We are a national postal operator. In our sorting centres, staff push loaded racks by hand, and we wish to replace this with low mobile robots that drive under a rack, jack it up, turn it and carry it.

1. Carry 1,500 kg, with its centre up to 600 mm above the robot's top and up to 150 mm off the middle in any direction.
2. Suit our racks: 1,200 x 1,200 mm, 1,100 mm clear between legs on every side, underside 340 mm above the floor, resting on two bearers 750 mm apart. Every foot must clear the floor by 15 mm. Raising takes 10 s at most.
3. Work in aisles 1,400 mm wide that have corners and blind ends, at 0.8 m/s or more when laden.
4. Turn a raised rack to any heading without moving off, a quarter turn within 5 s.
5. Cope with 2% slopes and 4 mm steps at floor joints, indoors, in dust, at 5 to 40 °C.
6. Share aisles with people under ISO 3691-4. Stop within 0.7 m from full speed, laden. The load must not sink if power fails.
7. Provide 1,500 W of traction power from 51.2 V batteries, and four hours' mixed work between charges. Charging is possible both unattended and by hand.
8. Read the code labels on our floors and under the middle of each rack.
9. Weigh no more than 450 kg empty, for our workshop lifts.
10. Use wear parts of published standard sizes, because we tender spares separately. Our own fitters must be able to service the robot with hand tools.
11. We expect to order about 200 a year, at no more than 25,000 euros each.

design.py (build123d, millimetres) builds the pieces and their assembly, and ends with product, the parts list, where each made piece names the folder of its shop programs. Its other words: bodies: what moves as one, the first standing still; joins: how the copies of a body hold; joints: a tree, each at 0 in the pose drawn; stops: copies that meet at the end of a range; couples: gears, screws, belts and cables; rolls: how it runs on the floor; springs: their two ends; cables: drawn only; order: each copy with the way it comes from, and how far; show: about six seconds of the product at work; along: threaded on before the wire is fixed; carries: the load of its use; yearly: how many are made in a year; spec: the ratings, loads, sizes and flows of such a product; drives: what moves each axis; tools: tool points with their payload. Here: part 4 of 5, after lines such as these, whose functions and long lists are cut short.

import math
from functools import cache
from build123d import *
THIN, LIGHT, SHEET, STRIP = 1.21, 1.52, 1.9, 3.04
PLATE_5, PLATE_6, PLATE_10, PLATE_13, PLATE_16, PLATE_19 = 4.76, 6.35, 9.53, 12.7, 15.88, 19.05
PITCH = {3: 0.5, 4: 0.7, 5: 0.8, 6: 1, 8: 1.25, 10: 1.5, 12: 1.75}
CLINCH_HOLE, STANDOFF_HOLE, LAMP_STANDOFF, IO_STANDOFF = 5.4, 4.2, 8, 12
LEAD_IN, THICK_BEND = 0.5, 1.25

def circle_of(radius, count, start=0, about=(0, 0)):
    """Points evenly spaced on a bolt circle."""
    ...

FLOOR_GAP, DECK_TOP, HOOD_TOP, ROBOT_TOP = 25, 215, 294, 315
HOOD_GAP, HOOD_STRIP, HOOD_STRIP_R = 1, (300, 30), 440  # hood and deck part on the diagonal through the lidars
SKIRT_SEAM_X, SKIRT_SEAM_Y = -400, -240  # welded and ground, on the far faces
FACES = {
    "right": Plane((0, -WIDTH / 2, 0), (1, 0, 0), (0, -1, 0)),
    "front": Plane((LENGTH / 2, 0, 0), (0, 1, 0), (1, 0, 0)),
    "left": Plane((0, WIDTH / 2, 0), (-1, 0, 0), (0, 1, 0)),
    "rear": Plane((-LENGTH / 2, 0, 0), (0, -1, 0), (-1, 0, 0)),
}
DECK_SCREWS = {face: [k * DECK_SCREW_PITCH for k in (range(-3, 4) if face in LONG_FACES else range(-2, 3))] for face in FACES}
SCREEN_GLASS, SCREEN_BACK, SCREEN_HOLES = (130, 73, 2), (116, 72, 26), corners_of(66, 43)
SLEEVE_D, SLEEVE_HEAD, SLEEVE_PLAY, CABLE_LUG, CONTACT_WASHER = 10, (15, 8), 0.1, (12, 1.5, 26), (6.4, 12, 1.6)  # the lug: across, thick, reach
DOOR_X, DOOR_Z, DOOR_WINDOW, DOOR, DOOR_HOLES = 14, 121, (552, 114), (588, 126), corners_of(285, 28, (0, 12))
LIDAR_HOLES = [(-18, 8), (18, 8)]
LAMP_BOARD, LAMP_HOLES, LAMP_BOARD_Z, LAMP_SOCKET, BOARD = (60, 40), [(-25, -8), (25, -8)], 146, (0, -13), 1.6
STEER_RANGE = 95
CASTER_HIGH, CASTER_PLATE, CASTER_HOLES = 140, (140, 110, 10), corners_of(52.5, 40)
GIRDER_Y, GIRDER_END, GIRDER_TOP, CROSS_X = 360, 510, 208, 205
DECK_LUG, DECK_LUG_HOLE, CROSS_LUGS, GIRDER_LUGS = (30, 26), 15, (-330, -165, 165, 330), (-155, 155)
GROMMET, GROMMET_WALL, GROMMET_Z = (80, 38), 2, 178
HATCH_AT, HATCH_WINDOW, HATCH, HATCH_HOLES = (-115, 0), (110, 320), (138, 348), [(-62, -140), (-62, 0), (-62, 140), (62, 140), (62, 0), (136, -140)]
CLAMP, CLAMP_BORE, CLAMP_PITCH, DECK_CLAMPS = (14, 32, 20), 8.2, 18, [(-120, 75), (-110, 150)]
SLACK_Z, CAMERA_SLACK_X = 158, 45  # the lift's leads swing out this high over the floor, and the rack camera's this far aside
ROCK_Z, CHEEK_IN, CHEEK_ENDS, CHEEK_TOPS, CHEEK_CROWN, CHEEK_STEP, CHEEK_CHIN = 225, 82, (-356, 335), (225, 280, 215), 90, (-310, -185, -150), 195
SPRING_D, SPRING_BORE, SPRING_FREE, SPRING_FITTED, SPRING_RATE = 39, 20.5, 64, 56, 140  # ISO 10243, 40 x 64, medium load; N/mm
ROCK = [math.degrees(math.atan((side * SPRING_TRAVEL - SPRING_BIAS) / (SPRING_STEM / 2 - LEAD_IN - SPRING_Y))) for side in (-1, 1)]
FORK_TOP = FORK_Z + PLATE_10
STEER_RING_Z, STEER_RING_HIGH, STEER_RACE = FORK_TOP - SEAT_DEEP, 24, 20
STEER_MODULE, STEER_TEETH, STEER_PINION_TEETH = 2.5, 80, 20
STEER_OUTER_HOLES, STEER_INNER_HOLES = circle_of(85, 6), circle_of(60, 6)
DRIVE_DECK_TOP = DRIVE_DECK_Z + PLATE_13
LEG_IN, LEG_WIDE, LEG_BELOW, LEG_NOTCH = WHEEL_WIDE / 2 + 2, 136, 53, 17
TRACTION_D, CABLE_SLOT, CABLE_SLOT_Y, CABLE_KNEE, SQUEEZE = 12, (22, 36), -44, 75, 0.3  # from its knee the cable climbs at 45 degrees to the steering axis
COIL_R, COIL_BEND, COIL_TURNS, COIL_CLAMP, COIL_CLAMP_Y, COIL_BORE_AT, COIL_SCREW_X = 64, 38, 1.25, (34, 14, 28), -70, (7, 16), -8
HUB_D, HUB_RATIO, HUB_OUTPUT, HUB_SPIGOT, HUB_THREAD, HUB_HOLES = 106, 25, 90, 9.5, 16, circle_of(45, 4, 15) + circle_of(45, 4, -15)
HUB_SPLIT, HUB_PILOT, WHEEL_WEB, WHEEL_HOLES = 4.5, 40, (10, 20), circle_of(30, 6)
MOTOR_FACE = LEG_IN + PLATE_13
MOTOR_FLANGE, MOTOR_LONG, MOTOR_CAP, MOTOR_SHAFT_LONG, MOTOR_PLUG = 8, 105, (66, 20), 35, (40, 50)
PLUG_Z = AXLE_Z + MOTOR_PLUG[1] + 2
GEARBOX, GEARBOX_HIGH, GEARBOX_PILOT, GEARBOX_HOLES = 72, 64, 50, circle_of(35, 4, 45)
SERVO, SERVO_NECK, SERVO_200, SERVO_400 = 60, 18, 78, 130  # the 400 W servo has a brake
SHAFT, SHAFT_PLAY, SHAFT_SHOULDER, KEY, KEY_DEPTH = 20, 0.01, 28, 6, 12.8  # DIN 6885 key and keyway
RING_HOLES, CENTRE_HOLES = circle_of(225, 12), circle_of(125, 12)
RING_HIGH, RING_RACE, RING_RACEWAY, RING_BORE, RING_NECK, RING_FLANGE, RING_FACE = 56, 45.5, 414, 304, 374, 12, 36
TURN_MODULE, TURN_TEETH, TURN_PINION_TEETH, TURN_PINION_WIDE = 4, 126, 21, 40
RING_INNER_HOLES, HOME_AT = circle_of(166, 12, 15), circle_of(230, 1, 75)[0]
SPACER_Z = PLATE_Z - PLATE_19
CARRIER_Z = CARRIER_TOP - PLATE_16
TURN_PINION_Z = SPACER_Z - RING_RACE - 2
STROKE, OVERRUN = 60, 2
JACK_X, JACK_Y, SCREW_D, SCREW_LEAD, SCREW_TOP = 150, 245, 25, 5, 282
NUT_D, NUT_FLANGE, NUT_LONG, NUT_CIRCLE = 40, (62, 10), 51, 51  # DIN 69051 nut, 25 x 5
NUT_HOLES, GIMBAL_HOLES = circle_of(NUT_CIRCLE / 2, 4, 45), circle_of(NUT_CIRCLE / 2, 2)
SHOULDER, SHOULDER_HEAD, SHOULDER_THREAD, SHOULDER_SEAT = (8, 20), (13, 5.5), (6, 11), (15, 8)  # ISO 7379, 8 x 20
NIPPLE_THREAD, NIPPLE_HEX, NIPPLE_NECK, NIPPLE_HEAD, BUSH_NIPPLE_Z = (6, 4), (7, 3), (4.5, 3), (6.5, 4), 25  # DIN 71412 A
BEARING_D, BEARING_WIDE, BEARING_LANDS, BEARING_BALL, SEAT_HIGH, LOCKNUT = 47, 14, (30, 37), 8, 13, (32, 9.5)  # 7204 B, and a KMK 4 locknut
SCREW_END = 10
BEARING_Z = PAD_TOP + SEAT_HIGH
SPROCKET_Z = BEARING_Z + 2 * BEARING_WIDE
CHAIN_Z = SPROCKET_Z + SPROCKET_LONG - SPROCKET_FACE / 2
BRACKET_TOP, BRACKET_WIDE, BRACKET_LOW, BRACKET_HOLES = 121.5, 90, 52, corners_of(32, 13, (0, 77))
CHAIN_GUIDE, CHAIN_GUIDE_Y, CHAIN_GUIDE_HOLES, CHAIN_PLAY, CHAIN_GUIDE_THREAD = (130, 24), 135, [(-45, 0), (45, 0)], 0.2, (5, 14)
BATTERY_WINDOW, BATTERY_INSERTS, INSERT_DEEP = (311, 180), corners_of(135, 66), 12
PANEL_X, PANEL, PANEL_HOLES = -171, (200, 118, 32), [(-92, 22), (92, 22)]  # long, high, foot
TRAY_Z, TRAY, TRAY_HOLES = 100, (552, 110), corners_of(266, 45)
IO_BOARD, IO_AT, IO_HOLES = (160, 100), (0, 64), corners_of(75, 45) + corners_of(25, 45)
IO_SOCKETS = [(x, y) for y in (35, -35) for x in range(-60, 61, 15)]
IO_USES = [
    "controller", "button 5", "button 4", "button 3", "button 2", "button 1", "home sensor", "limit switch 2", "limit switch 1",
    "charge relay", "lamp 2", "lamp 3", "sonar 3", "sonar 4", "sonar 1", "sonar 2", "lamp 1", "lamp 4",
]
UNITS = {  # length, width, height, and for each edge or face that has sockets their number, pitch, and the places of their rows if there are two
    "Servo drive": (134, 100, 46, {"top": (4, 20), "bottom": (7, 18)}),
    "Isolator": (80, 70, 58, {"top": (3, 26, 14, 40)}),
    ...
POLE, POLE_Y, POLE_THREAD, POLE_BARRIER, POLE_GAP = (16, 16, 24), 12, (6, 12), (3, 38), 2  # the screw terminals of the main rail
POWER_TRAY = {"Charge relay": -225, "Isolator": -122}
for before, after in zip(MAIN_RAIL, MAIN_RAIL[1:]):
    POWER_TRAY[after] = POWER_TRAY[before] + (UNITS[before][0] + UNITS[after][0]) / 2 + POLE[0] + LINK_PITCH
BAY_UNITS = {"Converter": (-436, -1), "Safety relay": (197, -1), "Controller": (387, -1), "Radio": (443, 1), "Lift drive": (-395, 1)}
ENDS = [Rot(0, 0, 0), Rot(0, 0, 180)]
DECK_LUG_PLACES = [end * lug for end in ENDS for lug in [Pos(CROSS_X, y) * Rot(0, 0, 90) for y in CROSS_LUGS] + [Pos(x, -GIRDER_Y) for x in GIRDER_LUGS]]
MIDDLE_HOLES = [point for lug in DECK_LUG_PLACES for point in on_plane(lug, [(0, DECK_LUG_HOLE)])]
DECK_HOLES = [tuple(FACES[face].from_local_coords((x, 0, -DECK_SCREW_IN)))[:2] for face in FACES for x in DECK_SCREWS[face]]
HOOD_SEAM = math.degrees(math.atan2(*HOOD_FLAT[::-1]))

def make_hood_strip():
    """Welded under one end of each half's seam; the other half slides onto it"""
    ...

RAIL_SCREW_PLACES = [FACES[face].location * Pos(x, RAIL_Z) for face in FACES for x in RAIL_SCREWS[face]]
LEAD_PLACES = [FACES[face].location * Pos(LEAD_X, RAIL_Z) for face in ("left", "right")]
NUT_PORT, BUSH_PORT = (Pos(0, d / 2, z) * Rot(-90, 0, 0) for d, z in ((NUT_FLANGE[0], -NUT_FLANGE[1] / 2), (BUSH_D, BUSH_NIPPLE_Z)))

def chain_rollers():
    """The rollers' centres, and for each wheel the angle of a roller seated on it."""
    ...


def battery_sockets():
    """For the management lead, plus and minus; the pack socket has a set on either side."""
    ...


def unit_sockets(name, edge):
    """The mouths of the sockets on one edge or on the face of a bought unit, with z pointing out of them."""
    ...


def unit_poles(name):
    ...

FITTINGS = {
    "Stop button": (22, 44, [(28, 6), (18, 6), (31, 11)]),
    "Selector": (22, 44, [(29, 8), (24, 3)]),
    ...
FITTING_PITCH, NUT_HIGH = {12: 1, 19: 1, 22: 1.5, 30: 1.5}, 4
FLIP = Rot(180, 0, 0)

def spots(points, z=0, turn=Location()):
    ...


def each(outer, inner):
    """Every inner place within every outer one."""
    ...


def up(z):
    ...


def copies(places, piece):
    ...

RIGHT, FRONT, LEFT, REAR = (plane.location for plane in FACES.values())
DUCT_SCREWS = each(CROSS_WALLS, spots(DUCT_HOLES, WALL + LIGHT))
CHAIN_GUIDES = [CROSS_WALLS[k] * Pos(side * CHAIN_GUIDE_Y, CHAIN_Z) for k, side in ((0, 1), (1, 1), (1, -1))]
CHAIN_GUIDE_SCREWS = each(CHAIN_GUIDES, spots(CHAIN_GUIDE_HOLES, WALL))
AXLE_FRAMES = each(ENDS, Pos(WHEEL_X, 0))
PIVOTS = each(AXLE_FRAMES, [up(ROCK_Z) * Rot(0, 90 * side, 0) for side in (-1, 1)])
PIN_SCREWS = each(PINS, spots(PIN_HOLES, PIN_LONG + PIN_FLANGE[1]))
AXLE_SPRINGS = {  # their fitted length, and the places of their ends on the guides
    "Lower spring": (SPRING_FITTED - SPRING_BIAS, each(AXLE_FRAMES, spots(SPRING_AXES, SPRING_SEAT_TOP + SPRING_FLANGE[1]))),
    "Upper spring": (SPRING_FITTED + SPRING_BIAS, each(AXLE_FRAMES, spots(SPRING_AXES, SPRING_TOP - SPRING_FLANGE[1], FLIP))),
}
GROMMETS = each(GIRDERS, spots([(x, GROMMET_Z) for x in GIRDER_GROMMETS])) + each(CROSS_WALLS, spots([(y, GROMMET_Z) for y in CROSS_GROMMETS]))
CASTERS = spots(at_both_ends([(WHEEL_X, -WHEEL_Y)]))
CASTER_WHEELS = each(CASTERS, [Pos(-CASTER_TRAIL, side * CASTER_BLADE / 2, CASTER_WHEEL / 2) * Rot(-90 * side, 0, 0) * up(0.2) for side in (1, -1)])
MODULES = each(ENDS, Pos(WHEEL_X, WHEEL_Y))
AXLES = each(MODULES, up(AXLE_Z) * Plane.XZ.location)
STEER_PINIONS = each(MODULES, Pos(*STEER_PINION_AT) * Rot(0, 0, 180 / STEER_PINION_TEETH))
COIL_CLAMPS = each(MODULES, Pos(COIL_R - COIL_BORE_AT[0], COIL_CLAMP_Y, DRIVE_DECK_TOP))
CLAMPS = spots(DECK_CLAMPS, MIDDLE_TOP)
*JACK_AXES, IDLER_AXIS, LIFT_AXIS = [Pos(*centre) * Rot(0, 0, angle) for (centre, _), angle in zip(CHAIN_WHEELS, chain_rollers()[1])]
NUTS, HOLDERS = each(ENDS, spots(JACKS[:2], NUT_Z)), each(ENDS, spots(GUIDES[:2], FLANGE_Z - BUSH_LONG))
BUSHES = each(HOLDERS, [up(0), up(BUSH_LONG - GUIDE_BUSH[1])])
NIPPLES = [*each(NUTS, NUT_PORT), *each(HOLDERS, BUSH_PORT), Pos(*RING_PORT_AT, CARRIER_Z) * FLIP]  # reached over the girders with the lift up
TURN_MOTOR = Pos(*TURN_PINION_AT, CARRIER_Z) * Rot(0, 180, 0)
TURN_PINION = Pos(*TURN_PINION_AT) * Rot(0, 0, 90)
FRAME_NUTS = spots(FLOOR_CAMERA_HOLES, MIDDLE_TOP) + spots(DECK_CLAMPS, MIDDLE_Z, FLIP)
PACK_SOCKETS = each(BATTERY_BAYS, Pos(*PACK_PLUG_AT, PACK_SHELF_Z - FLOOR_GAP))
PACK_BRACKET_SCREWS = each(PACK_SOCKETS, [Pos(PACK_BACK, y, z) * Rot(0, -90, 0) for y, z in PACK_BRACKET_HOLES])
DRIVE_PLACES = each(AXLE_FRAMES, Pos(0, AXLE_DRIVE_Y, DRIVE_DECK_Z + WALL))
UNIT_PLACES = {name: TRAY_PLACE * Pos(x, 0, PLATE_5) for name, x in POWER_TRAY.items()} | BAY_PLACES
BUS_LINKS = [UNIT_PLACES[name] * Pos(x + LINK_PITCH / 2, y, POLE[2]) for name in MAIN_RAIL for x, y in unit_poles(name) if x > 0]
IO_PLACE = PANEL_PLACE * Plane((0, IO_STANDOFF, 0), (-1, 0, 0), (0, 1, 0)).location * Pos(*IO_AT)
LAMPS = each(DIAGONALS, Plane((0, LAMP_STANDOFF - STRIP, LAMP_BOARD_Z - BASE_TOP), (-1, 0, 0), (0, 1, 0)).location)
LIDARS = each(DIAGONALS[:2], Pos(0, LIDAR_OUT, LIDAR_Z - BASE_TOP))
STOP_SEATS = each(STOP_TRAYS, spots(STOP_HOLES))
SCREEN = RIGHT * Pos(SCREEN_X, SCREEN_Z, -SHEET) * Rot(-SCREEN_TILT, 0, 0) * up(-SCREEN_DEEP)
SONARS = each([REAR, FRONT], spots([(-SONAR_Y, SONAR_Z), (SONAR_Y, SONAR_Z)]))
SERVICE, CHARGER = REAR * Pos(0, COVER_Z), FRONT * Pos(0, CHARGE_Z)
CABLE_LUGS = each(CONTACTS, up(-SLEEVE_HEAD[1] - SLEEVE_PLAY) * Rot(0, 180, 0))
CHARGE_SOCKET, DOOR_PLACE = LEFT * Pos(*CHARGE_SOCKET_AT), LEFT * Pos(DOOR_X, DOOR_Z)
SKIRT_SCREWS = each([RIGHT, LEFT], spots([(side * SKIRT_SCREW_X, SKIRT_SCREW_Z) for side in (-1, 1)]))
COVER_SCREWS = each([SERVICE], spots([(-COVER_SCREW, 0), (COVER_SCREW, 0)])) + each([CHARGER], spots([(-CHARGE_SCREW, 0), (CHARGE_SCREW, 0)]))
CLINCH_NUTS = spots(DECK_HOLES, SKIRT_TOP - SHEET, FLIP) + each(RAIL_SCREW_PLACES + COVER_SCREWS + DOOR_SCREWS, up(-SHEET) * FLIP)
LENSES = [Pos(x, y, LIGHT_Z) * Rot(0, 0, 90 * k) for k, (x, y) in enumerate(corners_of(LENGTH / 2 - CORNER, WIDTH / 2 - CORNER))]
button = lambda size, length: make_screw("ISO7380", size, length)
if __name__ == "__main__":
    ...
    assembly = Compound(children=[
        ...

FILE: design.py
        *copies(each(ENDS, Rot(0, 0, HOOD_SEAM) * Pos(-HOOD_STRIP_R, 0, HOOD_TOP - 2 * SHEET)), make_hood_strip()),  # Hood strip
        *copies(spots(DECK_HOLES, DECK_TOP), button(4, 6)),  # Deck screw
    ])


# ---------------------------------------------------------------- pieces, bodies and joints

ORANGE, BLACK, FRAME_GREY = "#f2680c paint", "#1c1d1f paint", "#4b5056 paint"
S355, S235, DC01, C45 = "structural steel S355", "mild steel S235", "steel DC01", "steel C45"
ALUMINIUM, BENT_ALUMINIUM = "aluminium 6061-T6", "aluminium 5052-H32"
X, Y, Z, DOWN = (1, 0, 0), (0, 1, 0), (0, 0, 1), (0, 0, -1)


def names(piece, count, lot=0, skip=0):
    """The names of count copies: the first lot of that many, the second, and so on."""
    return [f"{piece}-{skip + lot * count + k + 1}" for k in range(count)]


def point(place, *local):
    return [round(v, 3) for v in (place * Pos(*local or (0, 0, 0))).position]


def heading(place, *local):
    return [round(v, 4) for v in (place * Pos(*local or Z)).position - place.position]


def made(material, finish, *pieces):
    return {piece: {"folder": piece.lower().replace(" ", "_"), "material": material, "finish": finish} for piece in pieces}


def screws(standard, *pieces, finish="zinc steel"):
    return {piece: {"bought": standard, "finish": finish} for piece in pieces}


def bought(name, finish, grams, threads=(), material=None):
    return {"bought": name, "finish": finish, "grams": grams, **({"threads": list(threads)} if threads else {}), **({"material": material} if material else {})}


def tapped(points, size, z_from, z_to, pitch=None, male=False):
    return [{"male": male, "d": size, "pitch": pitch or PITCH[size], "from": [x, y, z_from], "to": [x, y, z_to]} for x, y in points]


def fitting(name, sold_as, finish, grams):
    thread, behind, _ = FITTINGS[name]
    return {name: bought(sold_as, finish, grams, tapped([(0, 0)], thread, 0, -behind, FITTING_PITCH[thread], male=True))}


def panel_nut(name, thread, finish):
    return {name: bought(f"panel nut M{thread} x {FITTING_PITCH[thread]}", finish, thread // 4, tapped([(0, 0)], thread, NUT_HIGH, 0, FITTING_PITCH[thread]))}


def rail_unit(name, sold_as, finish, grams):
    return {name: bought(sold_as, finish, grams, tapped(unit_poles(name), POLE_THREAD[0], POLE[2], POLE[2] - POLE_THREAD[1]))}


def gear_motor(use, sold_as, servo_grams, reach):
    return {
        f"{use} gearbox": bought(sold_as, "aluminium", 1200, tapped(GEARBOX_HOLES, 6, 0, 14)),
        f"{use} servo": bought(sold_as, "black paint", servo_grams),
        f"{use} shaft": bought(sold_as, "steel", 350, tapped([(0, 0)], 8, LEAD_IN - reach, LEAD_IN - reach + 15)),
    }


CASTER = "twin-wheel swivel caster, 100 mm polyurethane wheels, 1000 kg"
STEERING_RING = "sealed four-point slewing ring bearing 100 x 205 x 24, 80 teeth module 2.5"
SLEWING_RING = "sealed four-point slewing ring bearing 304 x 512 x 56, 126 teeth module 4"
HUB = "planetary wheel hub reducer 25:1 with output bearings for 1200 kg and lip seal"
TRACTION = "servo motor 48 V 750 W 2.4 Nm 3000 rpm with spring brake and safety encoder, on one hybrid plug"
WHEEL = "drive wheel 150 x 80, polyurethane tyre on an iron centre, 950 kg"
DIE_SPRING = f"compression die spring ISO 10243, 40 x 20, free length {SPRING_FREE}, {SPRING_RATE} N/mm"
BALL_SCREW = "ball screw 25 x 5 with flanged nut and wipers; end machined and flange tapped to order"
BEARING = "angular contact ball bearing 7204 B, 20 x 47 x 14, sealed"
IDLER = "idler sprocket 08B, 15 teeth, on a ball bearing"
SCREEN_UNIT = "5 inch touchscreen panel 24 V 4 W"
GREASE_PORT = {"male": False, "d": NIPPLE_THREAD[0], "pitch": PITCH[NIPPLE_THREAD[0]], "from": point(NUT_PORT), "to": point(NUT_PORT, 0, 0, -2 * NIPPLE_THREAD[1])}

PIECES = {
    **made(S355, FRAME_GREY, "Base plate", "Girder", "Cross wall", "Bay wall", "Bridge", "Base rib", "Lift pad", "Jacking pad", "Tow lug", "Draw lug", "Deck lug", "Spring seat"),
    **made(S355, FRAME_GREY, "Axle cheek", "Drive deck", "Axle shelf", "Caster deck", "Spring bar", "Axle boss", "Fork plate", "Fork leg", "Stop collar"),
    **made(S355, "#38393a paint", "Top plate"),
    **made(DC01, ORANGE, "Near skirt", "Far skirt", "Stop tray", "Button tray", "Screen tray", "Side door"),
    **made(BENT_ALUMINIUM, ORANGE, "Deck", "Hood", "Far hood", "Hood strip"),
    **made(DC01, BLACK, "Gear guard", "Guard lug"),
    **made(DC01, "zinc steel", "Corner post", "Pinion guard", "Pack bracket"),
    **made(S235, "zinc steel", "Skirt tab", "End washer", "Lift bracket", "Tensioner plate", "Switch bracket", "Switch dog"),
    **made(C45, "blackened steel", "Bush holder", "Bearing seat", "Idler post", "Spring guide", "Nut gimbal", "Sprocket", "Steering pinion", "Turntable pinion"),
    **made(C45, "chrome", "Guide post"),
    **made("alloy steel 42CrMo4", "blackened steel", "Pivot pin"),
    **made(ALUMINIUM, BLACK, "Centre ring", "Centre cover"),
    **made(ALUMINIUM, "black aluminium", "Plate spacer"),
    **made(BENT_ALUMINIUM, "aluminium", "Cable duct", "Control panel"),
    **made("aluminium 6063-T6", BLACK, "Bumper rail"),
    **made(ALUMINIUM, "aluminium", "Middle deck", "Jack housing", "Guide foot", "Power tray", "Service cover", "Hatch", "Battery tray"),
    **made("acrylic", "white plastic", "Lens"),
    **made("acrylic", "clear", "Floor pane"),
    **made("acetal (POM)", "black plastic", "Charge block"),
    **made("copper", "copper", "Charge contact", "Contact sleeve"),
    **made("copper", "tin", "Bus link"),
    **made("FR4", "green plastic", "IO board"),
    **made("FR4", "white plastic", "Lamp board"),
    "Carrier": made(S355, FRAME_GREY, "Carrier")["Carrier"] | {"threads": tapped([HOME_AT], 12, 0, PLATE_16, FITTING_PITCH[12])},
    "Grommet": bought("oval cable grommet 80 x 38", "black rubber", 6, material="rubber EPDM"),
    "Lead grommet": bought("cable grommet 4 x 7", "black rubber", 1, material="rubber EPDM"),
    "Cable clamp": bought("twin cable clamp, rubber-lined, for 4 to 8 mm", "black plastic", 6, material="PA6"),
    "Coil clamp": bought("cable clamp, rubber-lined, for 12 mm", "black plastic", 10, material="PA6"),
    "Fork grommet": bought("split strain relief grommet 22 x 36 for a 12 mm cable", "black rubber", 7, material="rubber EPDM"),
    "Cable lug": bought("ring lug M6 for 6 mm2, tinned copper", "nickel", 5, material="copper"),
    "Pivot bush": bought("self-lubricating flanged bronze bush 20 x 30 x 20", "bronze", 80, material="phosphor bronze"),
    "Guide bush": bought("bronze bush ISO 4379, type C, 25 x 28 x 20", "bronze", 22, material="phosphor bronze"),
    **{name: bought(DIE_SPRING, "#2f5f9e paint", 200, material="spring steel") for name in AXLE_SPRINGS},
    "Nut screw": bought("shoulder screw ISO 7379, 8 x 20, thread M6", "blackened steel", 15, tapped([(0, 0)], SHOULDER_THREAD[0], 0, -SHOULDER_THREAD[1], male=True)),
    "Grease nipple": bought("grease nipple DIN 71412 A, M6 short", "zinc steel", 3, tapped([(0, 0)], NIPPLE_THREAD[0], 0, -NIPPLE_THREAD[1], male=True)),
    "Chain guide": bought("polyethylene T guide rail for 08B-1 chain, 130 long, with two M5 inserts", "#2f7f4f plastic", 70, tapped(CHAIN_GUIDE_HOLES, CHAIN_GUIDE_THREAD[0], 0, -CHAIN_GUIDE_THREAD[1]), "HDPE"),
    "Caster plate": bought(CASTER, "zinc steel", 1600),
    "Caster fork": bought(CASTER, "zinc steel", 1400),
    "Caster wheel": bought(CASTER, "#b5452a plastic", 900),
    "Steering ring": bought(STEERING_RING, "steel", 1300, tapped(STEER_INNER_HOLES, 8, STEER_RING_HIGH, STEER_RING_HIGH - STEER_RACE)),

    "Steering gear": bought(STEERING_RING, "blackened steel", 2100, tapped(STEER_OUTER_HOLES, 8, 0, STEER_RACE)),
    **gear_motor("Steering", "servo gear motor 48 V 200 W with absolute safety encoder, right-angle reducer 100:1", 800, DRIVE_DECK_TOP - STEER_RING_Z),
    **gear_motor("Lift", "servo gear motor 48 V 400 W with spring brake and encoder, right-angle reducer 25:1", 1600, BRACKET_TOP - SPROCKET_Z),
    **gear_motor("Turntable", "servo gear motor 48 V 400 W with spring brake and encoder, right-angle reducer 100:1 for 48 Nm, and 144 Nm at an emergency stop", 1600, TURN_PINION_Z + TURN_PINION_WIDE - CARRIER_Z),
    "Hub reducer": bought(HUB, "aluminium", 2000, tapped(HUB_HOLES, 6, LEG_IN, LEG_IN - HUB_THREAD)),
    "Hub input": bought(HUB, "steel", 180),
    "Hub output": bought(HUB, "steel", 750, tapped(WHEEL_HOLES, 8, -WHEEL_WEB[0], 13 - WHEEL_WEB[0])),
    "Wheel centre": bought(WHEEL, "dark grey paint", 2100, material="cast iron"),
    "Tyre": bought(WHEEL, "#3f8f4a plastic", 490, material="TPU"),
    "Traction motor": bought(TRACTION, "black paint", 2500),
    "Traction rotor": bought(TRACTION, "steel", 340),
    "Bearing outer ring": bought(BEARING, "steel", 70),
    "Bearing inner ring": bought(BEARING, "steel", 40),
    "Locknut": bought("self-locking bearing locknut KMK 4, M20 x 1", "blackened steel", 35, tapped([(0, 0)], SHAFT, LOCKNUT[1], 0, 1)),
    "Ball screw": bought(BALL_SCREW, "steel", 800, tapped([(0, 0)], SHAFT, 0.5, -SCREW_END, 1, male=True)),
    "Ball nut": bought(BALL_SCREW, "steel", 400, [*tapped(NUT_HOLES, 6, 0, -NUT_FLANGE[1]), GREASE_PORT]),
    "Chain": bought(f"roller chain 08B-1, {len(chain_rollers()[0])} links", "blackened steel", 1350),
    "Idler bearing": bought(IDLER, "steel", 30),
    "Idler sprocket": bought(IDLER, "blackened steel", 150),
    "Slewing ring": bought(SLEWING_RING, "steel", 10500),
    "Ring gear": bought(SLEWING_RING, "blackened steel", 18500, tapped(RING_HOLES, 10, RING_HIGH, RING_HIGH - 22)),
    "Limit switch": bought("inductive proximity sensor 24 V, 4 mm range, 40 x 12 x 8", "#e0b020 plastic", 20),
    **fitting("Home sensor", "inductive proximity sensor 24 V, M12", "nickel", 25),
    **fitting("Chain sensor", "inductive proximity sensor 24 V, M30, 15 mm range, with safety outputs", "nickel", 110),
    "Floor camera": bought("code reading camera 24 V 3 W with ring light", "black paint", 180),
    "Rack camera": bought("wide-angle code reading camera 24 V 3 W with ring light", "black paint", 230),
    "Lidar": bought("safety lidar 24 V 3 W, 270 degrees, with Ethernet, two OSSD outputs and 16 field sets on switching inputs", "black plastic", 180, tapped(LIDAR_HOLES, 4, 0, 8)),
    "Battery": bought("LiFePO4 battery pack 51.2 V 25 Ah with BMS protection, thermistor, 60 A fuse, CAN and a blind-mate plug", "#2f5f9e paint", 12500, tapped(BATTERY_INSERTS, 6, 0, INSERT_DEEP)),
    "Pack socket": bought("floating blind-mate battery connector socket 60 V 100 A, two poles and four signal pins, touch-safe", "black plastic", 90),
    "Servo drive": bought("two-channel servo drive 48 V, 2 x 25 A, 60 A peak, with SS1, STO, safe brake outputs, brake release input, safety encoder outputs, brake chopper and CAN", BLACK, 700),
    "Lift drive": bought("two-channel servo drive 48 V, 2 x 12 A, 30 A peak, upright case, with SS1, STO, safe brake outputs, brake chopper and CAN", BLACK, 500),
    **rail_unit("Isolator", "two-pole battery isolator switch 60 V 125 A, padlockable", "#c0281e plastic", 350),
    **rail_unit("Fuse box", "fuse box 58 V: main fuse 100 A, control fuse 10 A, brake release fuse 3 A", "black plastic", 300),
    **rail_unit("Contactor", "two-pole contactor 48 V 125 A with precharge and two NC mirror contacts, 24 V coil", "white plastic", 400),
    **rail_unit("Distribution block", "two-pole distribution block 125 A with three branch fuses 40 A", "grey plastic", 250),
    "Charge relay": bought("twin charge relay 48 V 40 A with a 40 A fuse, 24 V coils", "black plastic", 220),
    "Converter": bought("DC-DC converter 48 V to 24 V, 150 W, with remote on/off and 3 s off-delay", "aluminium", 280),
    "Safety relay": bought("configurable two-channel safety relay 24 V, PL e, 24 inputs, with a four-axis motion monitor, field switching outputs and delayed outputs", "#e8c010 plastic", 600),
    "Controller": bought("navigation controller 24 V 15 W with Ethernet and CAN", "dark grey paint", 650),
    "Radio": bought("Wi-Fi client 24 V 3 W", "grey plastic", 110),
    **fitting("Stop button", "emergency stop button 22 mm, three NC contacts", "#d8262c plastic", 45),
    **fitting("Selector", "selector switch 22 mm, two contacts", "black plastic", 40),
    **fitting("Key switch", "key switch 22 mm, momentary, one NO and one NC contact", "black plastic", 55),
    **fitting("Push button", "lit metal push button 19 mm, 24 V", "stainless steel", 20),
    **fitting("Sonar", "ultrasonic sensor 24 V, M30", "black plastic", 50),
    **fitting("Sounder", "voice sounder 24 V 1 W, 22 mm", "black plastic", 30),
    **fitting("Antenna", "Wi-Fi stub antenna, 22 mm", "black plastic", 30),
    **fitting("Service socket", "RJ45 panel socket, 22 mm", "black plastic", 20),
    **fitting("Charge socket", "two-pole charging socket 60 V 40 A with a pilot pin, a plug-present switch and a sprung cap, 30 mm", "black plastic", 60),
    **panel_nut("Home sensor nut", 12, "nickel"),
    **panel_nut("Chain sensor nut", 30, "nickel"),
    **panel_nut("Button nut", 19, "nickel"),
    **panel_nut("Fitting nut", 22, "black plastic"),
    **panel_nut("Sonar nut", 30, "black plastic"),
    **panel_nut("Socket nut", 30, "black plastic"),
    "Touchscreen": bought(SCREEN_UNIT, "#c9c9c4 paint", 320, tapped(SCREEN_HOLES, 4, 0, 6)),
    "Screen glass": bought(SCREEN_UNIT, "#55666e plastic", 50),
    "Bumper": bought("pressure-sensitive safety edge 26 x 25, with switch strip and lead, cut to length", "black rubber", 950, material="rubber EPDM"),
    "Clinch nut": {"bought": "CLINCH M4"},
    "Frame nut": {"bought": "CLINCH M4"},
    "Board standoff": {"bought": f"STANDOFF M3x{IO_STANDOFF}"},
    "Lamp standoff": {"bought": f"STANDOFF M3x{LAMP_STANDOFF}"},
    "Contact nut": {"bought": "ISO4032 M6"},
    "Contact washer": {"bought": "ISO7089 M6"},
    # Every screw of the axles, drive modules, casters, lift and turntable is set with medium thread locker, which is no piece
    **screws("ISO4762 M4x6", "Screen screw"),
    **screws("ISO4762 M4x8", "Unit screw", "Panel screw"),
    **screws("ISO4762 M4x10", "Camera screw", "Lidar screw", "Drive screw"),
    **screws("ISO4762 M4x12", "Dog screw"),
    **screws("ISO4762 M4x25", "Clamp screw"),
    **screws("ISO4762 M4x35", "Coil clamp screw"),
    **screws("ISO4762 M6x12", "Bracket screw", "Link screw"),
    **screws("ISO4762 M6x16", "Traction motor screw"),
    **screws("ISO4762 M6x20", "Bush screw"),
    **screws("ISO4762 M8x20", "Wheel screw"),
    **screws("ISO4762 M8x25", "Fork screw"),
    **screws("ISO4762 M8x30", "Steering ring screw"),
    **screws("ISO4762 M8x35", "Draw screw"),
    **screws("ISO4762 M8x150", "Spring screw"),
    **screws("ISO4762 M10x20", "Caster screw"),
    **screws("ISO4762 M10x25", "Slewing ring screw"),
    **screws("ISO4762 M12x75", "Idler screw"),
    **screws("ISO4017 M8x16", "Pivot screw"),
    **screws("ISO7380 M3x6", "Board screw"),
    **screws("ISO7380 M3x12", "Switch screw"),
    **screws("ISO7380 M4x6", "Rail screw", "Deck screw", "Door screw", "Duct screw"),
    **screws("ISO7380 M4x8", "Hatch screw", "Pinion guard screw", "Pack socket screw"),
    **screws("ISO7380 M4x10", "Switch bracket screw", "Tray screw", "Pane screw"),
    **screws("ISO7380 M5x10", "Centre cover screw"),
    **screws("ISO7380 M5x16", "Chain guide screw"),
    **screws("ISO7380 M6x8", "Skirt screw", finish="blackened steel"),
    **screws("ISO7380 M6x8", "Corner screw", "Battery tray screw"),
    **screws("ISO7380 M6x10", "Pack bracket screw"),
    **screws("ISO7380 M6x12", "Guard screw", "Pack screw", "Pin screw", "Tab screw"),
    **screws("ISO7380 M6x20", "Jack screw", "Foot screw", "Tensioner screw"),
    **screws("ISO7380 M8x12", "Middle deck screw"),
    **screws("ISO7380 M8x16", "End screw"),
    **screws("ISO7380 M8x20", "Guide screw"),
    **screws("ISO10642 M4x16", "Cover screw"),
    **screws("ISO10642 M5x20", "Centre screw", finish="blackened steel"),
    **screws("ISO10642 M6x16", "Lift motor screw"),
    **screws("ISO10642 M6x25", "Steering motor screw", "Turntable motor screw", "Hub screw"),
    **screws("ISO10642 M6x30", "Contact screw"),
    **screws("ISO10642 M10x50", "Plate screw", finish="blackened steel"),
}


def one(k, *pieces):
    """Copy k + 1 of each of these pieces."""
    return [f"{piece}-{k + 1}" for piece in pieces]


def end_cap(k):
    return one(k, "End washer", "End screw")


def hinge(name, on, place, axis=None, **more):
    return {"name": name, "type": "hinge", "on": on, "moves": name, "at": point(place), "axis": axis or heading(place), **more}


STATIONS = ("front", "rear")
AXLE_BODIES = ("front axle", "rear axle")
STEER_CAP, LIFT_CAP, TURN_CAP, GUIDE_CAPS, PIVOT_CAP = 0, 2, 3, 4, 8  # where each use of the end washer starts

BODIES = {
    "frame": ["Base plate-1"],
    "lift": [
        *one(0, "Carrier", "Turntable gearbox", "Turntable servo", "Gear guard", "Home sensor", "Home sensor nut", "Rack camera", "Slewing ring", "Switch dog"),
        *(n for piece in ("Bush holder", "Ball nut", "Nut gimbal", "Turntable motor screw", "Guard lug", "Guard screw") for n in names(piece, 4)),
        *names("Guide bush", len(BUSHES)), *names("Bush screw", 16), *names("Nut screw", 8), *names("Grease nipple", len(NIPPLES)), *names("Camera screw", 2), *names("Dog screw", 2), *names("Slewing ring screw", 12),
    ],
    "turntable": [*one(0, "Top plate", "Ring gear", "Plate spacer", "Centre ring", "Centre cover"), *names("Plate screw", 12), *names("Centre screw", 12), *names("Centre cover screw", 4)],
    "turntable pinion": [*one(0, "Turntable pinion", "Turntable shaft"), *end_cap(TURN_CAP)],
    "lift sprocket": ["Lift shaft-1", "Sprocket-5", *end_cap(LIFT_CAP)],
    "idler": ["Idler sprocket-1"],
    **{f"jack {k + 1}": [*one(k, "Ball screw", "Sprocket", "Locknut"), *names("Bearing inner ring", 2, k)] for k in range(4)},
}
JOINTS = [
    {"name": "lift", "type": "slide", "on": "frame", "moves": "lift", "at": [0, 0, CARRIER_Z], "axis": Z, "range": [-OVERRUN, STROKE + OVERRUN]},
    hinge("turntable", "lift", up(SPACER_Z)),
    hinge("turntable pinion", "lift", TURN_PINION * up(TURN_PINION_Z)),
    hinge("lift sprocket", "frame", LIFT_AXIS * up(CHAIN_Z)),
    hinge("idler", "frame", IDLER_AXIS * up(CHAIN_Z)),
    *(hinge(f"jack {k + 1}", "frame", axis * up(BEARING_Z + BEARING_WIDE)) for k, axis in enumerate(JACK_AXES)),
]
STOPS = [
    {"joint": "lift", "at": -OVERRUN, "between": ["Carrier-1", "Cross wall-1"]},
    {"joint": "lift", "at": STROKE + OVERRUN, "between": ["Bush holder-1", end_cap(GUIDE_CAPS)[0]]},
]
COUPLES = [
    {"follows": "turntable pinion", "drive": "turntable", "ratio": -TURN_TEETH / TURN_PINION_TEETH, "between": ["Turntable pinion-1", "Ring gear-1"]},
    {"follows": "jack 1", "drive": "lift", "ratio": -360 / SCREW_LEAD, "between": ["Ball screw-1", "Ball nut-1"], "unit": True},
    *({"follows": f"jack {k}", "drive": "jack 1", "between": [f"Sprocket-{k}", "Sprocket-1"], "belt": "Chain-1"} for k in (2, 3, 4)),
    {"follows": "lift sprocket", "drive": "jack 1", "between": ["Sprocket-5", "Sprocket-1"], "belt": "Chain-1"},
    {"follows": "idler", "drive": "jack 1", "between": ["Idler sprocket-1", "Sprocket-1"], "belt": "Chain-1", "crossed": True},
]
DRIVES = [
    # Lift: 1.27 Nm x 25 x 2 pi / 5 mm at 70 %. Turntable: the 48 Nm that its reducer bears, x 6. The drives limit each peak to twice that
    {"joint": "lift", "by": ["Lift gearbox-1", "Lift shaft-1"], "rated": 28000, "peak": 56000, "speed": 10, "brake": True},
    {"joint": "turntable", "by": ["Turntable gearbox-1", "Turntable shaft-1"], "rated": 280, "peak": 560, "speed": 30, "brake": True},
]
SPRINGS = [
    {"copy": f"{name}-{k + 1}", "from": ["frame", point(place)], "to": [AXLE_BODIES[k // 2], point(place, 0, 0, length)]}
    for name, (length, places) in AXLE_SPRINGS.items() for k, place in enumerate(places)
]
for k, (end, axle) in enumerate(zip(STATIONS, AXLE_BODIES)):
    BODIES |= {
        axle: [
            *one(k, "Drive deck", "Axle shelf", "Caster deck", "Spring bar", "Caster plate", "Steering ring", "Steering gearbox", "Steering servo", "Pinion guard", "Servo drive", "Coil clamp", "Coil clamp screw"),
            *(n for piece in ("Axle cheek", "Axle boss", "Pivot bush", "Pinion guard screw", "Drive screw") for n in names(piece, 2, k)),
            *names("Caster screw", 4, k), *names("Steering motor screw", 4, k), *names("Steering ring screw", 6, k),
        ],
        f"{end} steering": [*one(k, "Fork plate", "Fork leg", "Stop collar", "Fork grommet", "Steering gear", "Hub reducer", "Traction motor"), *names("Fork screw", 6, k), *names("Hub screw", len(HUB_HOLES), k), *names("Traction motor screw", 4, k)],
        f"{end} pinion": [*one(k, "Steering pinion", "Steering shaft"), *end_cap(STEER_CAP + k)],
        f"{end} wheel": [*one(k, "Tyre", "Wheel centre", "Hub output"), *names("Wheel screw", 6, k)],
        f"{end} rotor": one(k, "Traction rotor", "Hub input"),
        f"{end} caster": one(k, "Caster fork"),
        **{f"{end} caster wheel {j + 1}": one(2 * k + j, "Caster wheel") for j in (0, 1)},
    }
    JOINTS += [
        hinge(axle, "frame", AXLE_FRAMES[k] * up(ROCK_Z), heading(AXLE_FRAMES[k], *X), range=ROCK),
        hinge(f"{end} steering", axle, MODULES[k] * up(STEER_RING_Z), range=[-STEER_RANGE, STEER_RANGE]),
        hinge(f"{end} pinion", axle, STEER_PINIONS[k] * up(STEER_RING_Z)),
        hinge(f"{end} wheel", f"{end} steering", AXLES[k], Y),
        hinge(f"{end} rotor", f"{end} steering", AXLES[k] * up(MOTOR_FACE), Y),
        hinge(f"{end} caster", axle, CASTERS[k] * up(CASTER_HIGH - 20)),
        *(hinge(f"{end} caster wheel {j + 1}", f"{end} caster", CASTER_WHEELS[2 * k + j], Y) for j in (0, 1)),
    ]
    STOPS += [{"joint": axle, "at": at, "between": one(k, "Spring bar") + one(4 * k + j, "Spring guide")} for at, j in zip(ROCK, (2, 0))]
    STOPS += [{"joint": f"{end} steering", "at": at, "between": one(k, "Stop collar", "Drive deck")} for at in (STEER_RANGE, -STEER_RANGE)]
    COUPLES += [
        {"follows": f"{end} pinion", "drive": f"{end} steering", "ratio": -STEER_TEETH / STEER_PINION_TEETH, "between": one(k, "Steering pinion", "Steering gear")},
        {"follows": f"{end} rotor", "drive": f"{end} wheel", "ratio": HUB_RATIO, "between": one(k, "Hub input", "Hub output"), "unit": True},
    ]
    DRIVES += [
        # 2.4 Nm x 25 at 90 %, and 0.64 Nm x 400 at 75 %
        {"joint": f"{end} wheel", "by": one(k, "Traction motor", "Traction rotor"), "rated": 54, "peak": 135, "speed": 720, "brake": True},
        {"joint": f"{end} steering", "by": one(k, "Steering gearbox", "Steering shaft"), "rated": 190, "peak": 380, "speed": 45, "brake": False},
    ]


def skirt_at(place):
    """The length of skirt that a place lies on."""
    return "Far skirt-1" if place.position.X > SKIRT_SEAM_X and place.position.Y > SKIRT_SEAM_Y else "Near skirt-1"


HOODS = ("Hood-1", "Far hood-1")
JOINS = [
    # MIG fillets on the frame, axles and forks
    *([piece, "Base plate-1", "weld"] for k in (0, 1) for piece in one(k, "Girder", "Cross wall", "Base rib", "Lift pad")),
    *([piece, "Base plate-1", "weld"] for piece in names("Bay wall", 4) + names("Jacking pad", 4) + one(0, "Tow lug", "Draw lug")),
    *([along, cross, "weld"] for along in names("Girder", 2) + names("Base rib", 2) for cross in names("Cross wall", 2)),
    *([bay_wall, other, "weld"] for k in (0, 1) for bay_wall in names("Bay wall", 2, k) for other in one(k, "Cross wall") + names("Bridge", 2, k)),
    *([bridge, girder, "weld"] for bridge in names("Bridge", 4) for girder in names("Girder", 2)),
    ["Tow lug-1", "Bay wall-2", "weld"],
    *([f"Spring seat-{k + 1}", other, "weld"] for k in (0, 1) for other in names("Bridge", 2, k) + one(1 - k, "Girder")),
    *([lug, f"Cross wall-{k + 1}" if j < len(CROSS_LUGS) else f"Girder-{2 - k}", "weld"] for k in (0, 1) for j, lug in enumerate(names("Deck lug", len(CROSS_LUGS + GIRDER_LUGS), k))),
    *([cheek, web, "weld"] for k in (0, 1) for cheek in names("Axle cheek", 2, k) for web in one(k, "Drive deck", "Axle shelf", "Caster deck", "Spring bar")),
    *([*one(k, "Axle boss", "Axle cheek"), "weld"] for k in range(len(PIVOTS))),
    *([*one(k, a, b), "weld"] for k in (0, 1) for a, b in (("Axle shelf", "Drive deck"), ("Fork leg", "Fork plate"), ("Stop collar", "Fork plate"))),
    # TIG seams on the covers, ground flush where they show
    ["Near skirt-1", "Far skirt-1", "weld"], ["Stop tray-2", "Far skirt-1", "weld"],
    *([hood, other, "weld"] for k, hood in enumerate(HOODS) for other in one(k, "Deck", "Hood strip")),
    *([tray, "Near skirt-1", "weld"] for tray in one(0, "Stop tray", "Button tray", "Screen tray")),
    *([lug, "Gear guard-1", "weld"] for lug in names("Guard lug", 4)),
    # Pressed and glued
    *([f"Clinch nut-{k + 1}", skirt_at(place), "press"] for k, place in enumerate(CLINCH_NUTS)),
    *([f"Lens-{k + 1}", skirt_at(place), "glue"] for k, place in enumerate(LENSES)),
    ["Screen glass-1", "Touchscreen-1", "glue"],
    *([*one(k, "Bumper", "Bumper rail"), "press"] for k in (0, 1)),  # the foot's barbs and the end plugs are left out
    *([nut, "Middle deck-1", "press"] for nut in names("Frame nut", len(FRAME_NUTS))),
    *([*one(k, "Pivot bush", "Axle boss"), "press"] for k in range(len(PIVOTS))),
    *([f"Guide bush-{k + 1}", f"Bush holder-{k // 2 + 1}", "press"] for k in range(len(BUSHES))),
    *([*one(k, "Fork grommet", "Fork plate"), "press"] for k in (0, 1)),
    *([standoff, f"Corner post-{k + 1}", "press"] for k in range(4) for standoff in names("Lamp standoff", 2, k)),
    *([standoff, "Control panel-1", "press"] for standoff in names("Board standoff", len(IO_HOLES))),
]


# ---------------------------------------------------------------- order of assembly


def put(what, way=None, travel=30):
    what = [what] if isinstance(what, str) else list(what)
    return {"put": what, **({"from": list(way), "travel": travel} if way else {})}


def put_along(what, *moves):
    """The moves lead from its place outward."""
    return put(what) | {"path": [list(move) for move in moves]}


def group(name, *steps):
    return {"group": name, "steps": list(steps)}


def put_each(piece, places, skip=0, travel=30, local=Z):
    """Copies that come in along their own axes, those of one direction in one step."""
    ways = {}
    for k, place in enumerate(places):
        ways.setdefault(tuple(heading(place, *local)), []).append(f"{piece}-{skip + k + 1}")
    return [put(what, way, travel) for way, what in ways.items()]


def capped(first, count, way):
    return [put(names(piece, count, skip=first), way) for piece in ("End washer", "End screw")]


def axle_steps(k):
    """An axle is built on the bench, lowered between its bridges onto its lower springs, drawn down by the spring screws and pinned;
    its fork, with ring, wheel and motor, comes up from below."""
    inboard, outboard, along = heading(AXLES[k]), heading(AXLES[k], *DOWN), heading(AXLE_FRAMES[k], *X)
    pivots, pins = PIVOTS[2 * k : 2 * k + 2], names("Pivot pin", 2, k)
    return [
        group(
            f"axle frame {k + 1}",
            put(one(2 * k, "Axle cheek")), put(one(k, "Drive deck", "Caster deck", "Spring bar"), along), put(one(k, "Axle shelf"), along),
            put(one(2 * k + 1, "Axle cheek"), along), *put_each("Axle boss", pivots, 2 * k),
        ),
        group(
            f"axle {k + 1}",
            put(f"@axle frame {k + 1}"), *put_each("Pivot bush", pivots, 2 * k),
            put(one(k, "Steering gearbox", "Steering servo", "Steering shaft"), Z, 120), put(names("Steering motor screw", 4, k), DOWN),
            put(one(k, "Steering pinion"), DOWN), *capped(STEER_CAP + k, 1, DOWN), put(one(k, "Pinion guard"), DOWN, 60), put(names("Pinion guard screw", 2, k), DOWN, 15),
            put(one(k, "Caster plate", "Caster fork") + names("Caster wheel", 2, k), DOWN, 60),
            *(put_along(names("Caster screw", 2, j), (0, 0, -20.2), (0, 25 * (-1) ** j, 0), (0, 0, -120)) for j in (2 * k, 2 * k + 1)),  # past the wheels; the caster is swivelled aside for the key
            put(one(k, "Servo drive"), Z, 100), put(names("Drive screw", 2, k), Z), put(one(k, "Coil clamp"), Z, 80), put(one(k, "Coil clamp screw"), Z, 40),
        ),
        put(names("Spring guide", 2, 2 * k), Z, 150), put(names("Lower spring", 2, k), Z, 150), put(f"@axle {k + 1}", Z, 320),
        put(names("Upper spring", 2, k), Z, 80), put(names("Spring guide", 2, 2 * k + 1), Z, 80), put(names("Spring screw", 2, k), Z, 160),
        *(put(pin, heading(pivot), 36) for pin, pivot in zip(pins, pivots)), *put_each("Pin screw", PIN_SCREWS[8 * k : 8 * k + 8], 8 * k, 15),
        put(one(PIVOT_CAP + k, "End washer"), along, 10), put(one(k, "Pivot screw"), along, 18),
        group(f"fork {k + 1}", put(one(k, "Fork plate")), put(one(k, "Fork leg"), DOWN), put(one(k, "Stop collar"), Z)),
        group(
            f"module {k + 1}",
            put(f"@fork {k + 1}"), put(one(k, "Fork grommet"), Z), put(one(k, "Steering ring", "Steering gear"), Z, 50), put(names("Fork screw", 6, k), DOWN),
            put(one(k, "Hub reducer", "Hub input", "Hub output"), outboard, 80), put(names("Hub screw", len(HUB_HOLES), k), inboard),
            put(one(k, "Wheel centre", "Tyre"), outboard, 80), put(names("Wheel screw", 6, k), outboard, 40),
            put(one(k, "Traction motor", "Traction rotor"), inboard, 50), put(names("Traction motor screw", 4, k), inboard),
        ),
        put(f"@module {k + 1}", DOWN, 200), put(names("Steering ring screw", 6, k), Z, 40),
    ]


def jack_steps(k):
    races = lambda j: one(2 * k + j, "Bearing outer ring", "Bearing inner ring")
    return [
        put(one(k, "Guide foot"), Z, 240), put(one(k, "Guide post"), Z, 260),
        put(names("Foot screw", 4, k), DOWN, 20), put(one(k, "Guide screw"), DOWN, 25),
        group(
            f"jack {k + 1}",
            put(one(k, "Ball screw", "Ball nut")), put(one(k, "Sprocket"), DOWN, 80), put(one(k, "Jack housing"), DOWN, 60),
            put(races(1), DOWN, 50), put(races(0), DOWN, 40), put(one(k, "Locknut"), DOWN, 20), put(one(k, "Bearing seat"), DOWN, 20),
        ),
        put(f"@jack {k + 1}", Z, 280), put(names("Jack screw", 4, k), DOWN, 20),
    ]


def corner_steps(k):
    outward = heading(LAMPS[k])
    lidar = [put(one(k, "Lidar"), Z), put(names("Lidar screw", 2, k), DOWN, 15)] if k < len(LIDARS) else []
    return [
        group(f"corner {k + 1}", put(one(k, "Corner post")), put(names("Lamp standoff", 2, k), heading(LAMPS[k], *DOWN)), put(one(k, "Lamp board"), outward, 70), put(names("Board screw", 2, k), outward), *lidar),
        put(f"@corner {k + 1}", Z), put(names("Corner screw", 2, k), Z, 15),
    ]


def deck_screws(k):
    """The screws along one face come in sideways under the top plate."""
    counts = [len(row) for row in DECK_SCREWS.values()]
    return put_along(names("Deck screw", counts[k], skip=sum(counts[:k])), (0, 0, 15), heading((RIGHT, FRONT, LEFT, REAR)[k], 0, 0, 60))


BACK, NEAR = (-1, 0, 0), (0, -1, 0)

ORDER = [
    put("Base plate-1"), put(names("Lift pad", 2), Z), put(names("Jacking pad", 4), DOWN, 10), put("Draw lug-1", Z),
    put(names("Cross wall", 2), Z), put(names("Girder", 2), Z, 200), put(names("Base rib", 2), Z, 200), put(names("Bay wall", 4), Z, 200),
    put(names("Bridge", 4), Z, 160), put(names("Spring seat", 2), Z, 160), put("Tow lug-1", Z, 80), put(names("Deck lug", len(DECK_LUG_PLACES)), Z, 100),
    put(names("Cable duct", 2), Z, 130), *put_each("Duct screw", DUCT_SCREWS, travel=15), *put_each("Grommet", GROMMETS, travel=20),
    *put_each("Chain guide", CHAIN_GUIDES, local=DOWN), *put_each("Chain guide screw", CHAIN_GUIDE_SCREWS, travel=20),
    group("tensioner", put("Tensioner plate-1"), put("Idler post-1", Z), put(one(0, "Idler bearing", "Idler sprocket"), Z), put("Idler screw-1", Z, 80)),
    put("@tensioner", Z, 200), put("Draw screw-1", BACK, 40),
    group("lift motor", put("Lift bracket-1"), put(one(0, "Lift gearbox", "Lift servo", "Lift shaft"), Z, 60), put(names("Lift motor screw", 4), DOWN), put("Sprocket-5", DOWN, 40), *capped(LIFT_CAP, 1, DOWN)),
    put_along("@lift motor", (-5, 0, 0), (0, 0, 260)), put(names("Bracket screw", 4), X),
    *(step for k in range(4) for step in jack_steps(k)),
    {"put": ["Chain-1"], "in_place": "threaded"}, put(names("Tensioner screw", 2), DOWN, 20),
    group(
        "middle deck",
        put("Middle deck-1"), *put_each("Frame nut", FRAME_NUTS), put("Floor camera-1", DOWN), put(names("Camera screw", 2, 1), DOWN),
        put(names("Cable clamp", 2), Z), put(names("Clamp screw", 2), Z),
        put("Chain sensor-1", DOWN, 50), put("Chain sensor nut-1", DOWN), put("Chain sensor nut-2", Z),
    ),
    put("@middle deck", Z, 220), put(names("Middle deck screw", len(MIDDLE_HOLES)), Z), *put_each("Grease nipple", NIPPLES[: len(NUTS)], travel=10),
    group("switches", put("Switch bracket-1"), put(names("Limit switch", 2), BACK), put(names("Switch screw", 4), BACK)),
    put("@switches", BACK), put(names("Switch bracket screw", 2), BACK),
    *axle_steps(0), *axle_steps(1),
    put(names("Pack bracket", 2), Z, 120), *put_each("Pack bracket screw", PACK_BRACKET_SCREWS, travel=15), put(names("Pack socket", 2), Z, 120), put(names("Pack socket screw", 4), Z),
    put("Hatch-1", DOWN, 15), put(names("Hatch screw", len(HATCH_HOLES)), DOWN, 15), put("Floor pane-1", DOWN, 15), put(names("Pane screw", 4), DOWN, 15),
    *(group(f"bush holder {k + 1}", put(one(k, "Bush holder")), put(one(2 * k, "Guide bush"), DOWN), put(one(2 * k + 1, "Guide bush"), Z)) for k in range(len(HOLDERS))),
    group(
        "carrier",
        put("Carrier-1"), *(put(f"@bush holder {k + 1}", DOWN) for k in range(len(HOLDERS))), put(names("Bush screw", 16), Z),
        put(one(0, "Turntable gearbox", "Turntable servo", "Turntable shaft"), DOWN, 80), put(names("Turntable motor screw", 4), Z),
        put("Home sensor-1", DOWN, 50), put("Home sensor nut-1", DOWN), put("Rack camera-1", Z), put(names("Camera screw", 2), Z),
        put("Switch dog-1", DOWN), put(names("Dog screw", 2), DOWN), *put_each("Grease nipple", NIPPLES[len(NUTS) :], len(NUTS), 10),
    ),
    put(names("Nut gimbal", 4), Z, 100), put("@carrier", Z, 160), put(names("Nut screw", 8), Z, 40), *capped(GUIDE_CAPS, 4, Z),
    group("guard", put("Gear guard-1"), put(names("Guard lug", 4), DOWN)), put("@guard", Z, 80), put(names("Guard screw", 4), Z),
    put(one(0, "Slewing ring", "Ring gear"), Z, 100), put(names("Slewing ring screw", 12), Z, 60), put("Turntable pinion-1", Z, 70), *capped(TURN_CAP, 1, Z),
    group(
        "power bay",
        put("Power tray-1"), put(one(0, *POWER_TRAY), Y), put(names("Unit screw", 2 * len(POWER_TRAY)), Y),
        put(names("Bus link", len(BUS_LINKS)), Y, 60), put(names("Link screw", 2 * len(BUS_LINKS)), Y, 60),
    ),
    put("@power bay", Y, 100), put(names("Tray screw", len(TRAY_HOLES)), Y),
    *(step for k in range(4) for step in corner_steps(k)),
    group(
        "skirt",
        put("Near skirt-1"), put("Far skirt-1", Z, 200), *put_each("Clinch nut", CLINCH_NUTS, travel=200),
        put(one(0, "Stop tray", "Button tray", "Screen tray"), Y), put("Stop tray-2", NEAR), *put_each("Lens", LENSES, local=(0.7071, 0.7071, 0)),
        put([*one(0, "Stop button", "Selector", "Key switch"), *names("Push button", 5)], NEAR, 80), put(["Stop button-2", "Sounder-1", "Antenna-1"], Y, 80),
        *put_each("Sonar", SONARS, travel=40), put("Service socket-1", BACK, 40),
        *put_each("Fitting nut", [*STOP_SEATS, SERVICE], travel=50, local=DOWN), put(names("Button nut", 5), Y, 40), *put_each("Sonar nut", SONARS, travel=40, local=DOWN),
        put(one(0, "Touchscreen", "Screen glass"), heading(SCREEN), 70), put(names("Screen screw", 4), heading(SCREEN, *DOWN)),
        put("Service cover-1", BACK), put("Charge block-1", X), *put_each("Cover screw", COVER_SCREWS),
        put(names("Charge contact", 2), X), put(names("Contact screw", 2), X, 40), *(put(names(piece, 2), BACK) for piece in ("Contact sleeve", "Cable lug", "Contact washer", "Contact nut")),
        put("Charge socket-1", Y, 40), put("Socket nut-1", NEAR, 40), *put_each("Skirt tab", SKIRT_SCREWS, local=DOWN), *put_each("Skirt screw", SKIRT_SCREWS),
    ),
    put("@skirt", Z, 300), put(names("Tab screw", 4), DOWN, 15), put("Side door-1", Y), put(names("Door screw", len(DOOR_HOLES)), Y),
    put("Bumper rail-1", X, 640), put("Bumper rail-2", BACK, 640), *put_each("Rail screw", RAIL_SCREW_PLACES), *put_each("Lead grommet", LEAD_PLACES),
    put("Bumper-1", X, 640), put("Bumper-2", BACK, 640),
    # The controls go in and out from above, with the skirt on; their screws take a 200 mm key
    put(one(0, *BAY_UNITS), Z, 200), put(names("Unit screw", 2 * len(BAY_UNITS), skip=2 * len(POWER_TRAY)), Z),
    group("control bay", put("Control panel-1"), put(names("Board standoff", len(IO_HOLES)), Y), put("IO board-1", NEAR), put(names("Board screw", len(IO_HOLES), skip=8), NEAR)),
    put("@control bay", Z, 200), put(names("Panel screw", len(PANEL_HOLES)), Z),
    group("top plate", put("Top plate-1"), put("Centre ring-1", DOWN), put(names("Centre screw", 12), Z), put("Centre cover-1", DOWN), put(names("Centre cover screw", 4), DOWN)),
    # The plate is slung by its four corner holes
    put("Plate spacer-1", Z), put("@top plate", Z, 50), put(names("Plate screw", 12), Z, 60),
    # The two covers slide in over their corners, under the top plate
    *(group(f"cover {k + 1}", put(hood), put(one(k, "Hood strip"), DOWN), put(one(k, "Deck"), DOWN)) for k, hood in enumerate(HOODS)),
    *(put(f"@cover {k + 1}", heading(end * Rot(0, 0, -45), *X), 760) for k, end in enumerate(ENDS)),
    *(deck_screws(k) for k in range(len(FACES))),
    # The packs go in last, with the isolator off and the robot on stands under its jacking pads
    *(group(f"pack {k + 1}", put(one(k, "Battery tray")), put(one(k, "Battery"), Z), put(names("Pack screw", 4, k), DOWN)) for k in (0, 1)),
    put("@pack 1", DOWN, 170), put("@pack 2", DOWN, 170), put(names("Battery tray screw", 8), DOWN, 15),
]


# ---------------------------------------------------------------- harness

# The ties that bind the still runs to the walls and to each other are left out
BEND, FLEX = 3.5, 7.5  # a bend's radius in cable diameters: where it lies still, and where the lift moves it
PACK, FEED = ([(d, "red rubber"), (d, "black rubber")] for d in (9, 6))  # single cores of 16 and 6 mm2, plus and minus
HYBRID, MOTOR, BUS, SIGNAL = (TRACTION_D, "#e07818 rubber"), (8, "#e07818 rubber"), (5, "#2f8f4f rubber"), (4, "grey rubber")
OUT_X, OUT_Y = Rot(0, 90, 0), Rot(-90, 0, 0)


def bent(body, corners, d, bend=BEND):
    """A cable's points along straights between these corners, with a bend at each."""
    ways = [(b - a).normalized() for a, b in zip(corners, corners[1:])]
    points = [(corners[0], ways[0])]
    for corner, before, after in zip(corners[1:], ways, ways[1:]):
        reach = bend * d * math.tan(math.radians(before.get_angle(after)) / 2)
        points += [(corner - before * reach, before), (corner + after * reach, after)]
    return [[body, [round(v, 2) for v in at], [round(v, 3) for v in way]] for at, way in [*points, (corners[-1], ways[-1])]]


def plug(place, *corners):
    """A cable's end: the mouth of a socket, whose z points out of it, and the first corners in the socket's frame."""
    return {"corners": [(place * Pos(corner)).position for corner in ((0, 0, 0), *corners)]}


def loop(body, end, place):
    """An end that rides on a body, and hangs slack from there to the place where the cable lies still."""
    return {"body": body, "riding": end["corners"], "corners": [place.position]}


def lift_loop(end, clamp, x=None):
    """A loop from the lift that swings out to x before it turns toward its clamp. The bend opens as the lift rises, and is never drawn straight."""
    return loop("lift", end, clamp) | {"slack": Vector(x or end["corners"][-1].X, clamp.position.Y, SLACK_Z)}


def clamped(k, side):
    """The mouth of one bore of a cable clamp."""
    return CLAMPS[k] * Pos(CLAMP[0] / 2, side * CLAMP_PITCH / 2, CLAMP[2] / 2)


def cable(kind, start, moves, end):
    """moves: each runs along one axis to that coordinate, or on a slant if a comma joins two; a bare letter stands for the far end's coordinate."""
    (d, finish), corners, goal = kind, list(start["corners"]), dict(zip("xyz", end["corners"][-1]))
    for move in moves.split():
        to = dict(zip("xyz", corners[-1])) | {part[0]: float(part[1:] or goal[part]) for part in move.split(",")}
        corners.append(Vector(*to.values()))
    first, last = (bent(side["body"], side["riding"][::way], d) if "body" in side else [] for side, way in ((start, 1), (end, -1)))
    if "slack" in start:
        first += bent("frame", [start["riding"][-1], start["slack"], corners[0]], d, FLEX)[1:-1]
    return {"d": d, "finish": finish, "through": first + bent("frame", corners + end["corners"][::-1], d) + last}


def link(kind, body, start, end):
    """A short lead between two sockets that face each other."""
    return {"d": kind[0], "finish": kind[1], "through": [[body, point(start), heading(start)], [body, point(end), heading(end, *DOWN)]]}

def sockets_of(name, *uses):
    """A unit's sockets in their order, each by its use."""
    (edge,) = UNITS[name][-1]
    return {use: plug(UNIT_PLACES[name] * socket) for use, socket in zip(uses, unit_sockets(name, edge))}


def behind(name, place, x=0, y=0):
    """A terminal in a panel fitting's back."""
    return plug(place * Pos(x, y, -FITTINGS[name][1]) * FLIP)


def terminals(name, place, *uses):
    """The terminals in a panel fitting's back, each by its use."""
    return {use: behind(name, place, x, y) for use, (x, y) in zip(uses, circle_of(FITTINGS[name][0] / 4 + 1, len(uses), 45))}


def servo_tail(place, length, side):
    """The power plug (side 1) or the encoder plug (side -1) of a gear motor."""
    return place * Pos(side * 10, GEARBOX / 2 + SERVO_NECK + length, GEARBOX_HIGH / 2) * OUT_Y


def curl(place, radius, turn, rise=0):
    """Places at each eighth of a turn, clockwise about a place's z from its y; their x points along the arc."""
    steps = turn // 45
    return [place * Rot(0, 0, -45 * n) * Pos(0, radius, rise * n / steps) for n in range(steps + 1)]


def traction(k):
    """Through the fork's grommet to the steering axis, then down a loose coil to its clamp.
    The 0.85 m between grommet and clamp take the steering's twist at 112 degrees a metre."""
    module, (d, finish), axle = MODULES[k], HYBRID, AXLE_BODIES[k]
    slope = [(0, -MOTOR_FACE - MOTOR_PLUG[0], PLUG_Z), (0, -CABLE_KNEE, PLUG_Z), (0, FORK_TOP - PLUG_Z - CABLE_KNEE, FORK_TOP)]
    upright = PLUG_Z + CABLE_KNEE + BEND * d * math.tan(math.pi / 8)
    top, middle = upright + COIL_BEND, COIL_BEND * math.sqrt(2)
    coil = [
        *curl(Rot(0, 0, 135) * Plane((COIL_BEND, 0, upright), Z, NEAR).location, COIL_BEND, 90),
        *curl(Pos(0, middle, top) * Rot(0, 0, 135), COIL_BEND, 135)[1:],
        *curl(Pos(0, middle + COIL_BEND - COIL_R, top), COIL_R, round(360 * COIL_TURNS), DRIVE_DECK_TOP + COIL_BORE_AT[1] - top)[1:],
    ]
    mouths = [COIL_CLAMPS[k] * Pos(COIL_BORE_AT[0], side * COIL_CLAMP[1] / 2, COIL_BORE_AT[1]) * Rot(90, 0, 0) for side in (1, -1)]
    through = bent(f"{STATIONS[k]} steering", [(module * Pos(corner)).position for corner in slope], d)
    through += [[axle, point(module * place), heading(module * place, *X)] for place in coil] + [[axle, point(mouths[0]), heading(mouths[0])]]
    return {"d": d, "finish": finish, "through": through + link(HYBRID, axle, mouths[1], OUTPUTS[k][3])["through"]}


def axle_inputs(k):
    """The leads of a wheel's drive hang over the caster and between the springs to the grommet in the girder, with slack for the axle's rocking."""
    grommet = AXLE_FRAMES[k] * Pos(0, -GIRDER_Y, GROMMET_Z)
    return {use: loop(AXLE_BODIES[k], plug(socket, (0, 0, 10)), grommet * Pos(9 * (3 - n), 10)) for n, (use, socket) in enumerate(zip(DRIVE_USES, INPUTS[k]))}


def turntable(side):
    return lift_loop(plug(servo_tail(TURN_MOTOR, SERVO_400, side), (0, 0, 5)), clamped(0, -side))


DRIVE_USES = ("release", "stop", "motion", "bus in", "bus out", "minus", "plus")
OUTPUTS, INPUTS = ([each([place], unit_sockets("Servo drive", edge)) for place in DRIVE_PLACES] for edge in ("top", "bottom"))
FRONT_DRIVE, REAR_DRIVE = axle_inputs(0), axle_inputs(1)
LIFT_DRIVE = sockets_of("Lift drive", "bus out", "bus in", "stop", "lift encoder", "turntable encoder", "minus", "lift motor", "plus", "turntable motor")
ISOLATOR = sockets_of("Isolator", "charge plus", "charge minus", "front plus", "front minus", "rear plus", "rear minus")
FUSES = sockets_of("Fuse box", "control", "release")
CONTACTOR = sockets_of("Contactor", "release out", "coil", "release in")
BLOCK = sockets_of("Distribution block", "front minus", "front plus", "rear minus", "rear plus", "lift minus", "lift plus")
RELAY = sockets_of("Charge relay", "socket plus", "socket minus", "dock plus", "dock minus", "coil", "pilot", "plus", "minus")
CONVERTER = sockets_of("Converter", "supply", "relay", "controller", "remote")
RADIO = sockets_of("Radio", "antenna", "data")
SAFETY = sockets_of(
    "Safety relay", "reset", "bumper 2", "key", "on", "stop 1", "supply", "chain", "lidar 1", "contactor", "fields 1", "lift stop",
    "bumper 1", "rear stop", "rear motion", "stop 2", "charge plug", "front stop", "lidar 2", "front motion", "fields 2", "controller",
)
CONTROLLER = sockets_of("Controller", "floor camera", "relay", "rack camera", "screen", "pack 1", "io", "pack 2", "supply", "sounder", "lidar 1", "radio", "service", "drives", "lidar 2")
STOP_BUTTONS = [terminals("Stop button", seat, "relay", "release in", "release out") for seat in STOP_SEATS[::3]]
ON_SWITCH = terminals("Selector", STOP_SEATS[1], "relay", "converter")
RELEASE = terminals("Key switch", STOP_SEATS[2], "front", "supply", "relay", "rear")
HAND_CHARGE = terminals("Charge socket", CHARGE_SOCKET, "plus", "present", "pilot", "minus")
POLES = [[plug(place * socket) for socket in battery_sockets()[k][1:]] for k, place in enumerate(PACK_SOCKETS)]
MANAGEMENT = [plug(place * battery_sockets()[1 - k][0]) for k, place in enumerate(PACK_SOCKETS)]
LUGS = [plug(lug * Pos(0, CABLE_LUG[2], 4) * OUT_Y) for lug in CABLE_LUGS]
IO = {use: plug(IO_PLACE * Pos(x, y, BOARD + 6)) for use, (x, y) in zip(IO_USES, IO_SOCKETS)}
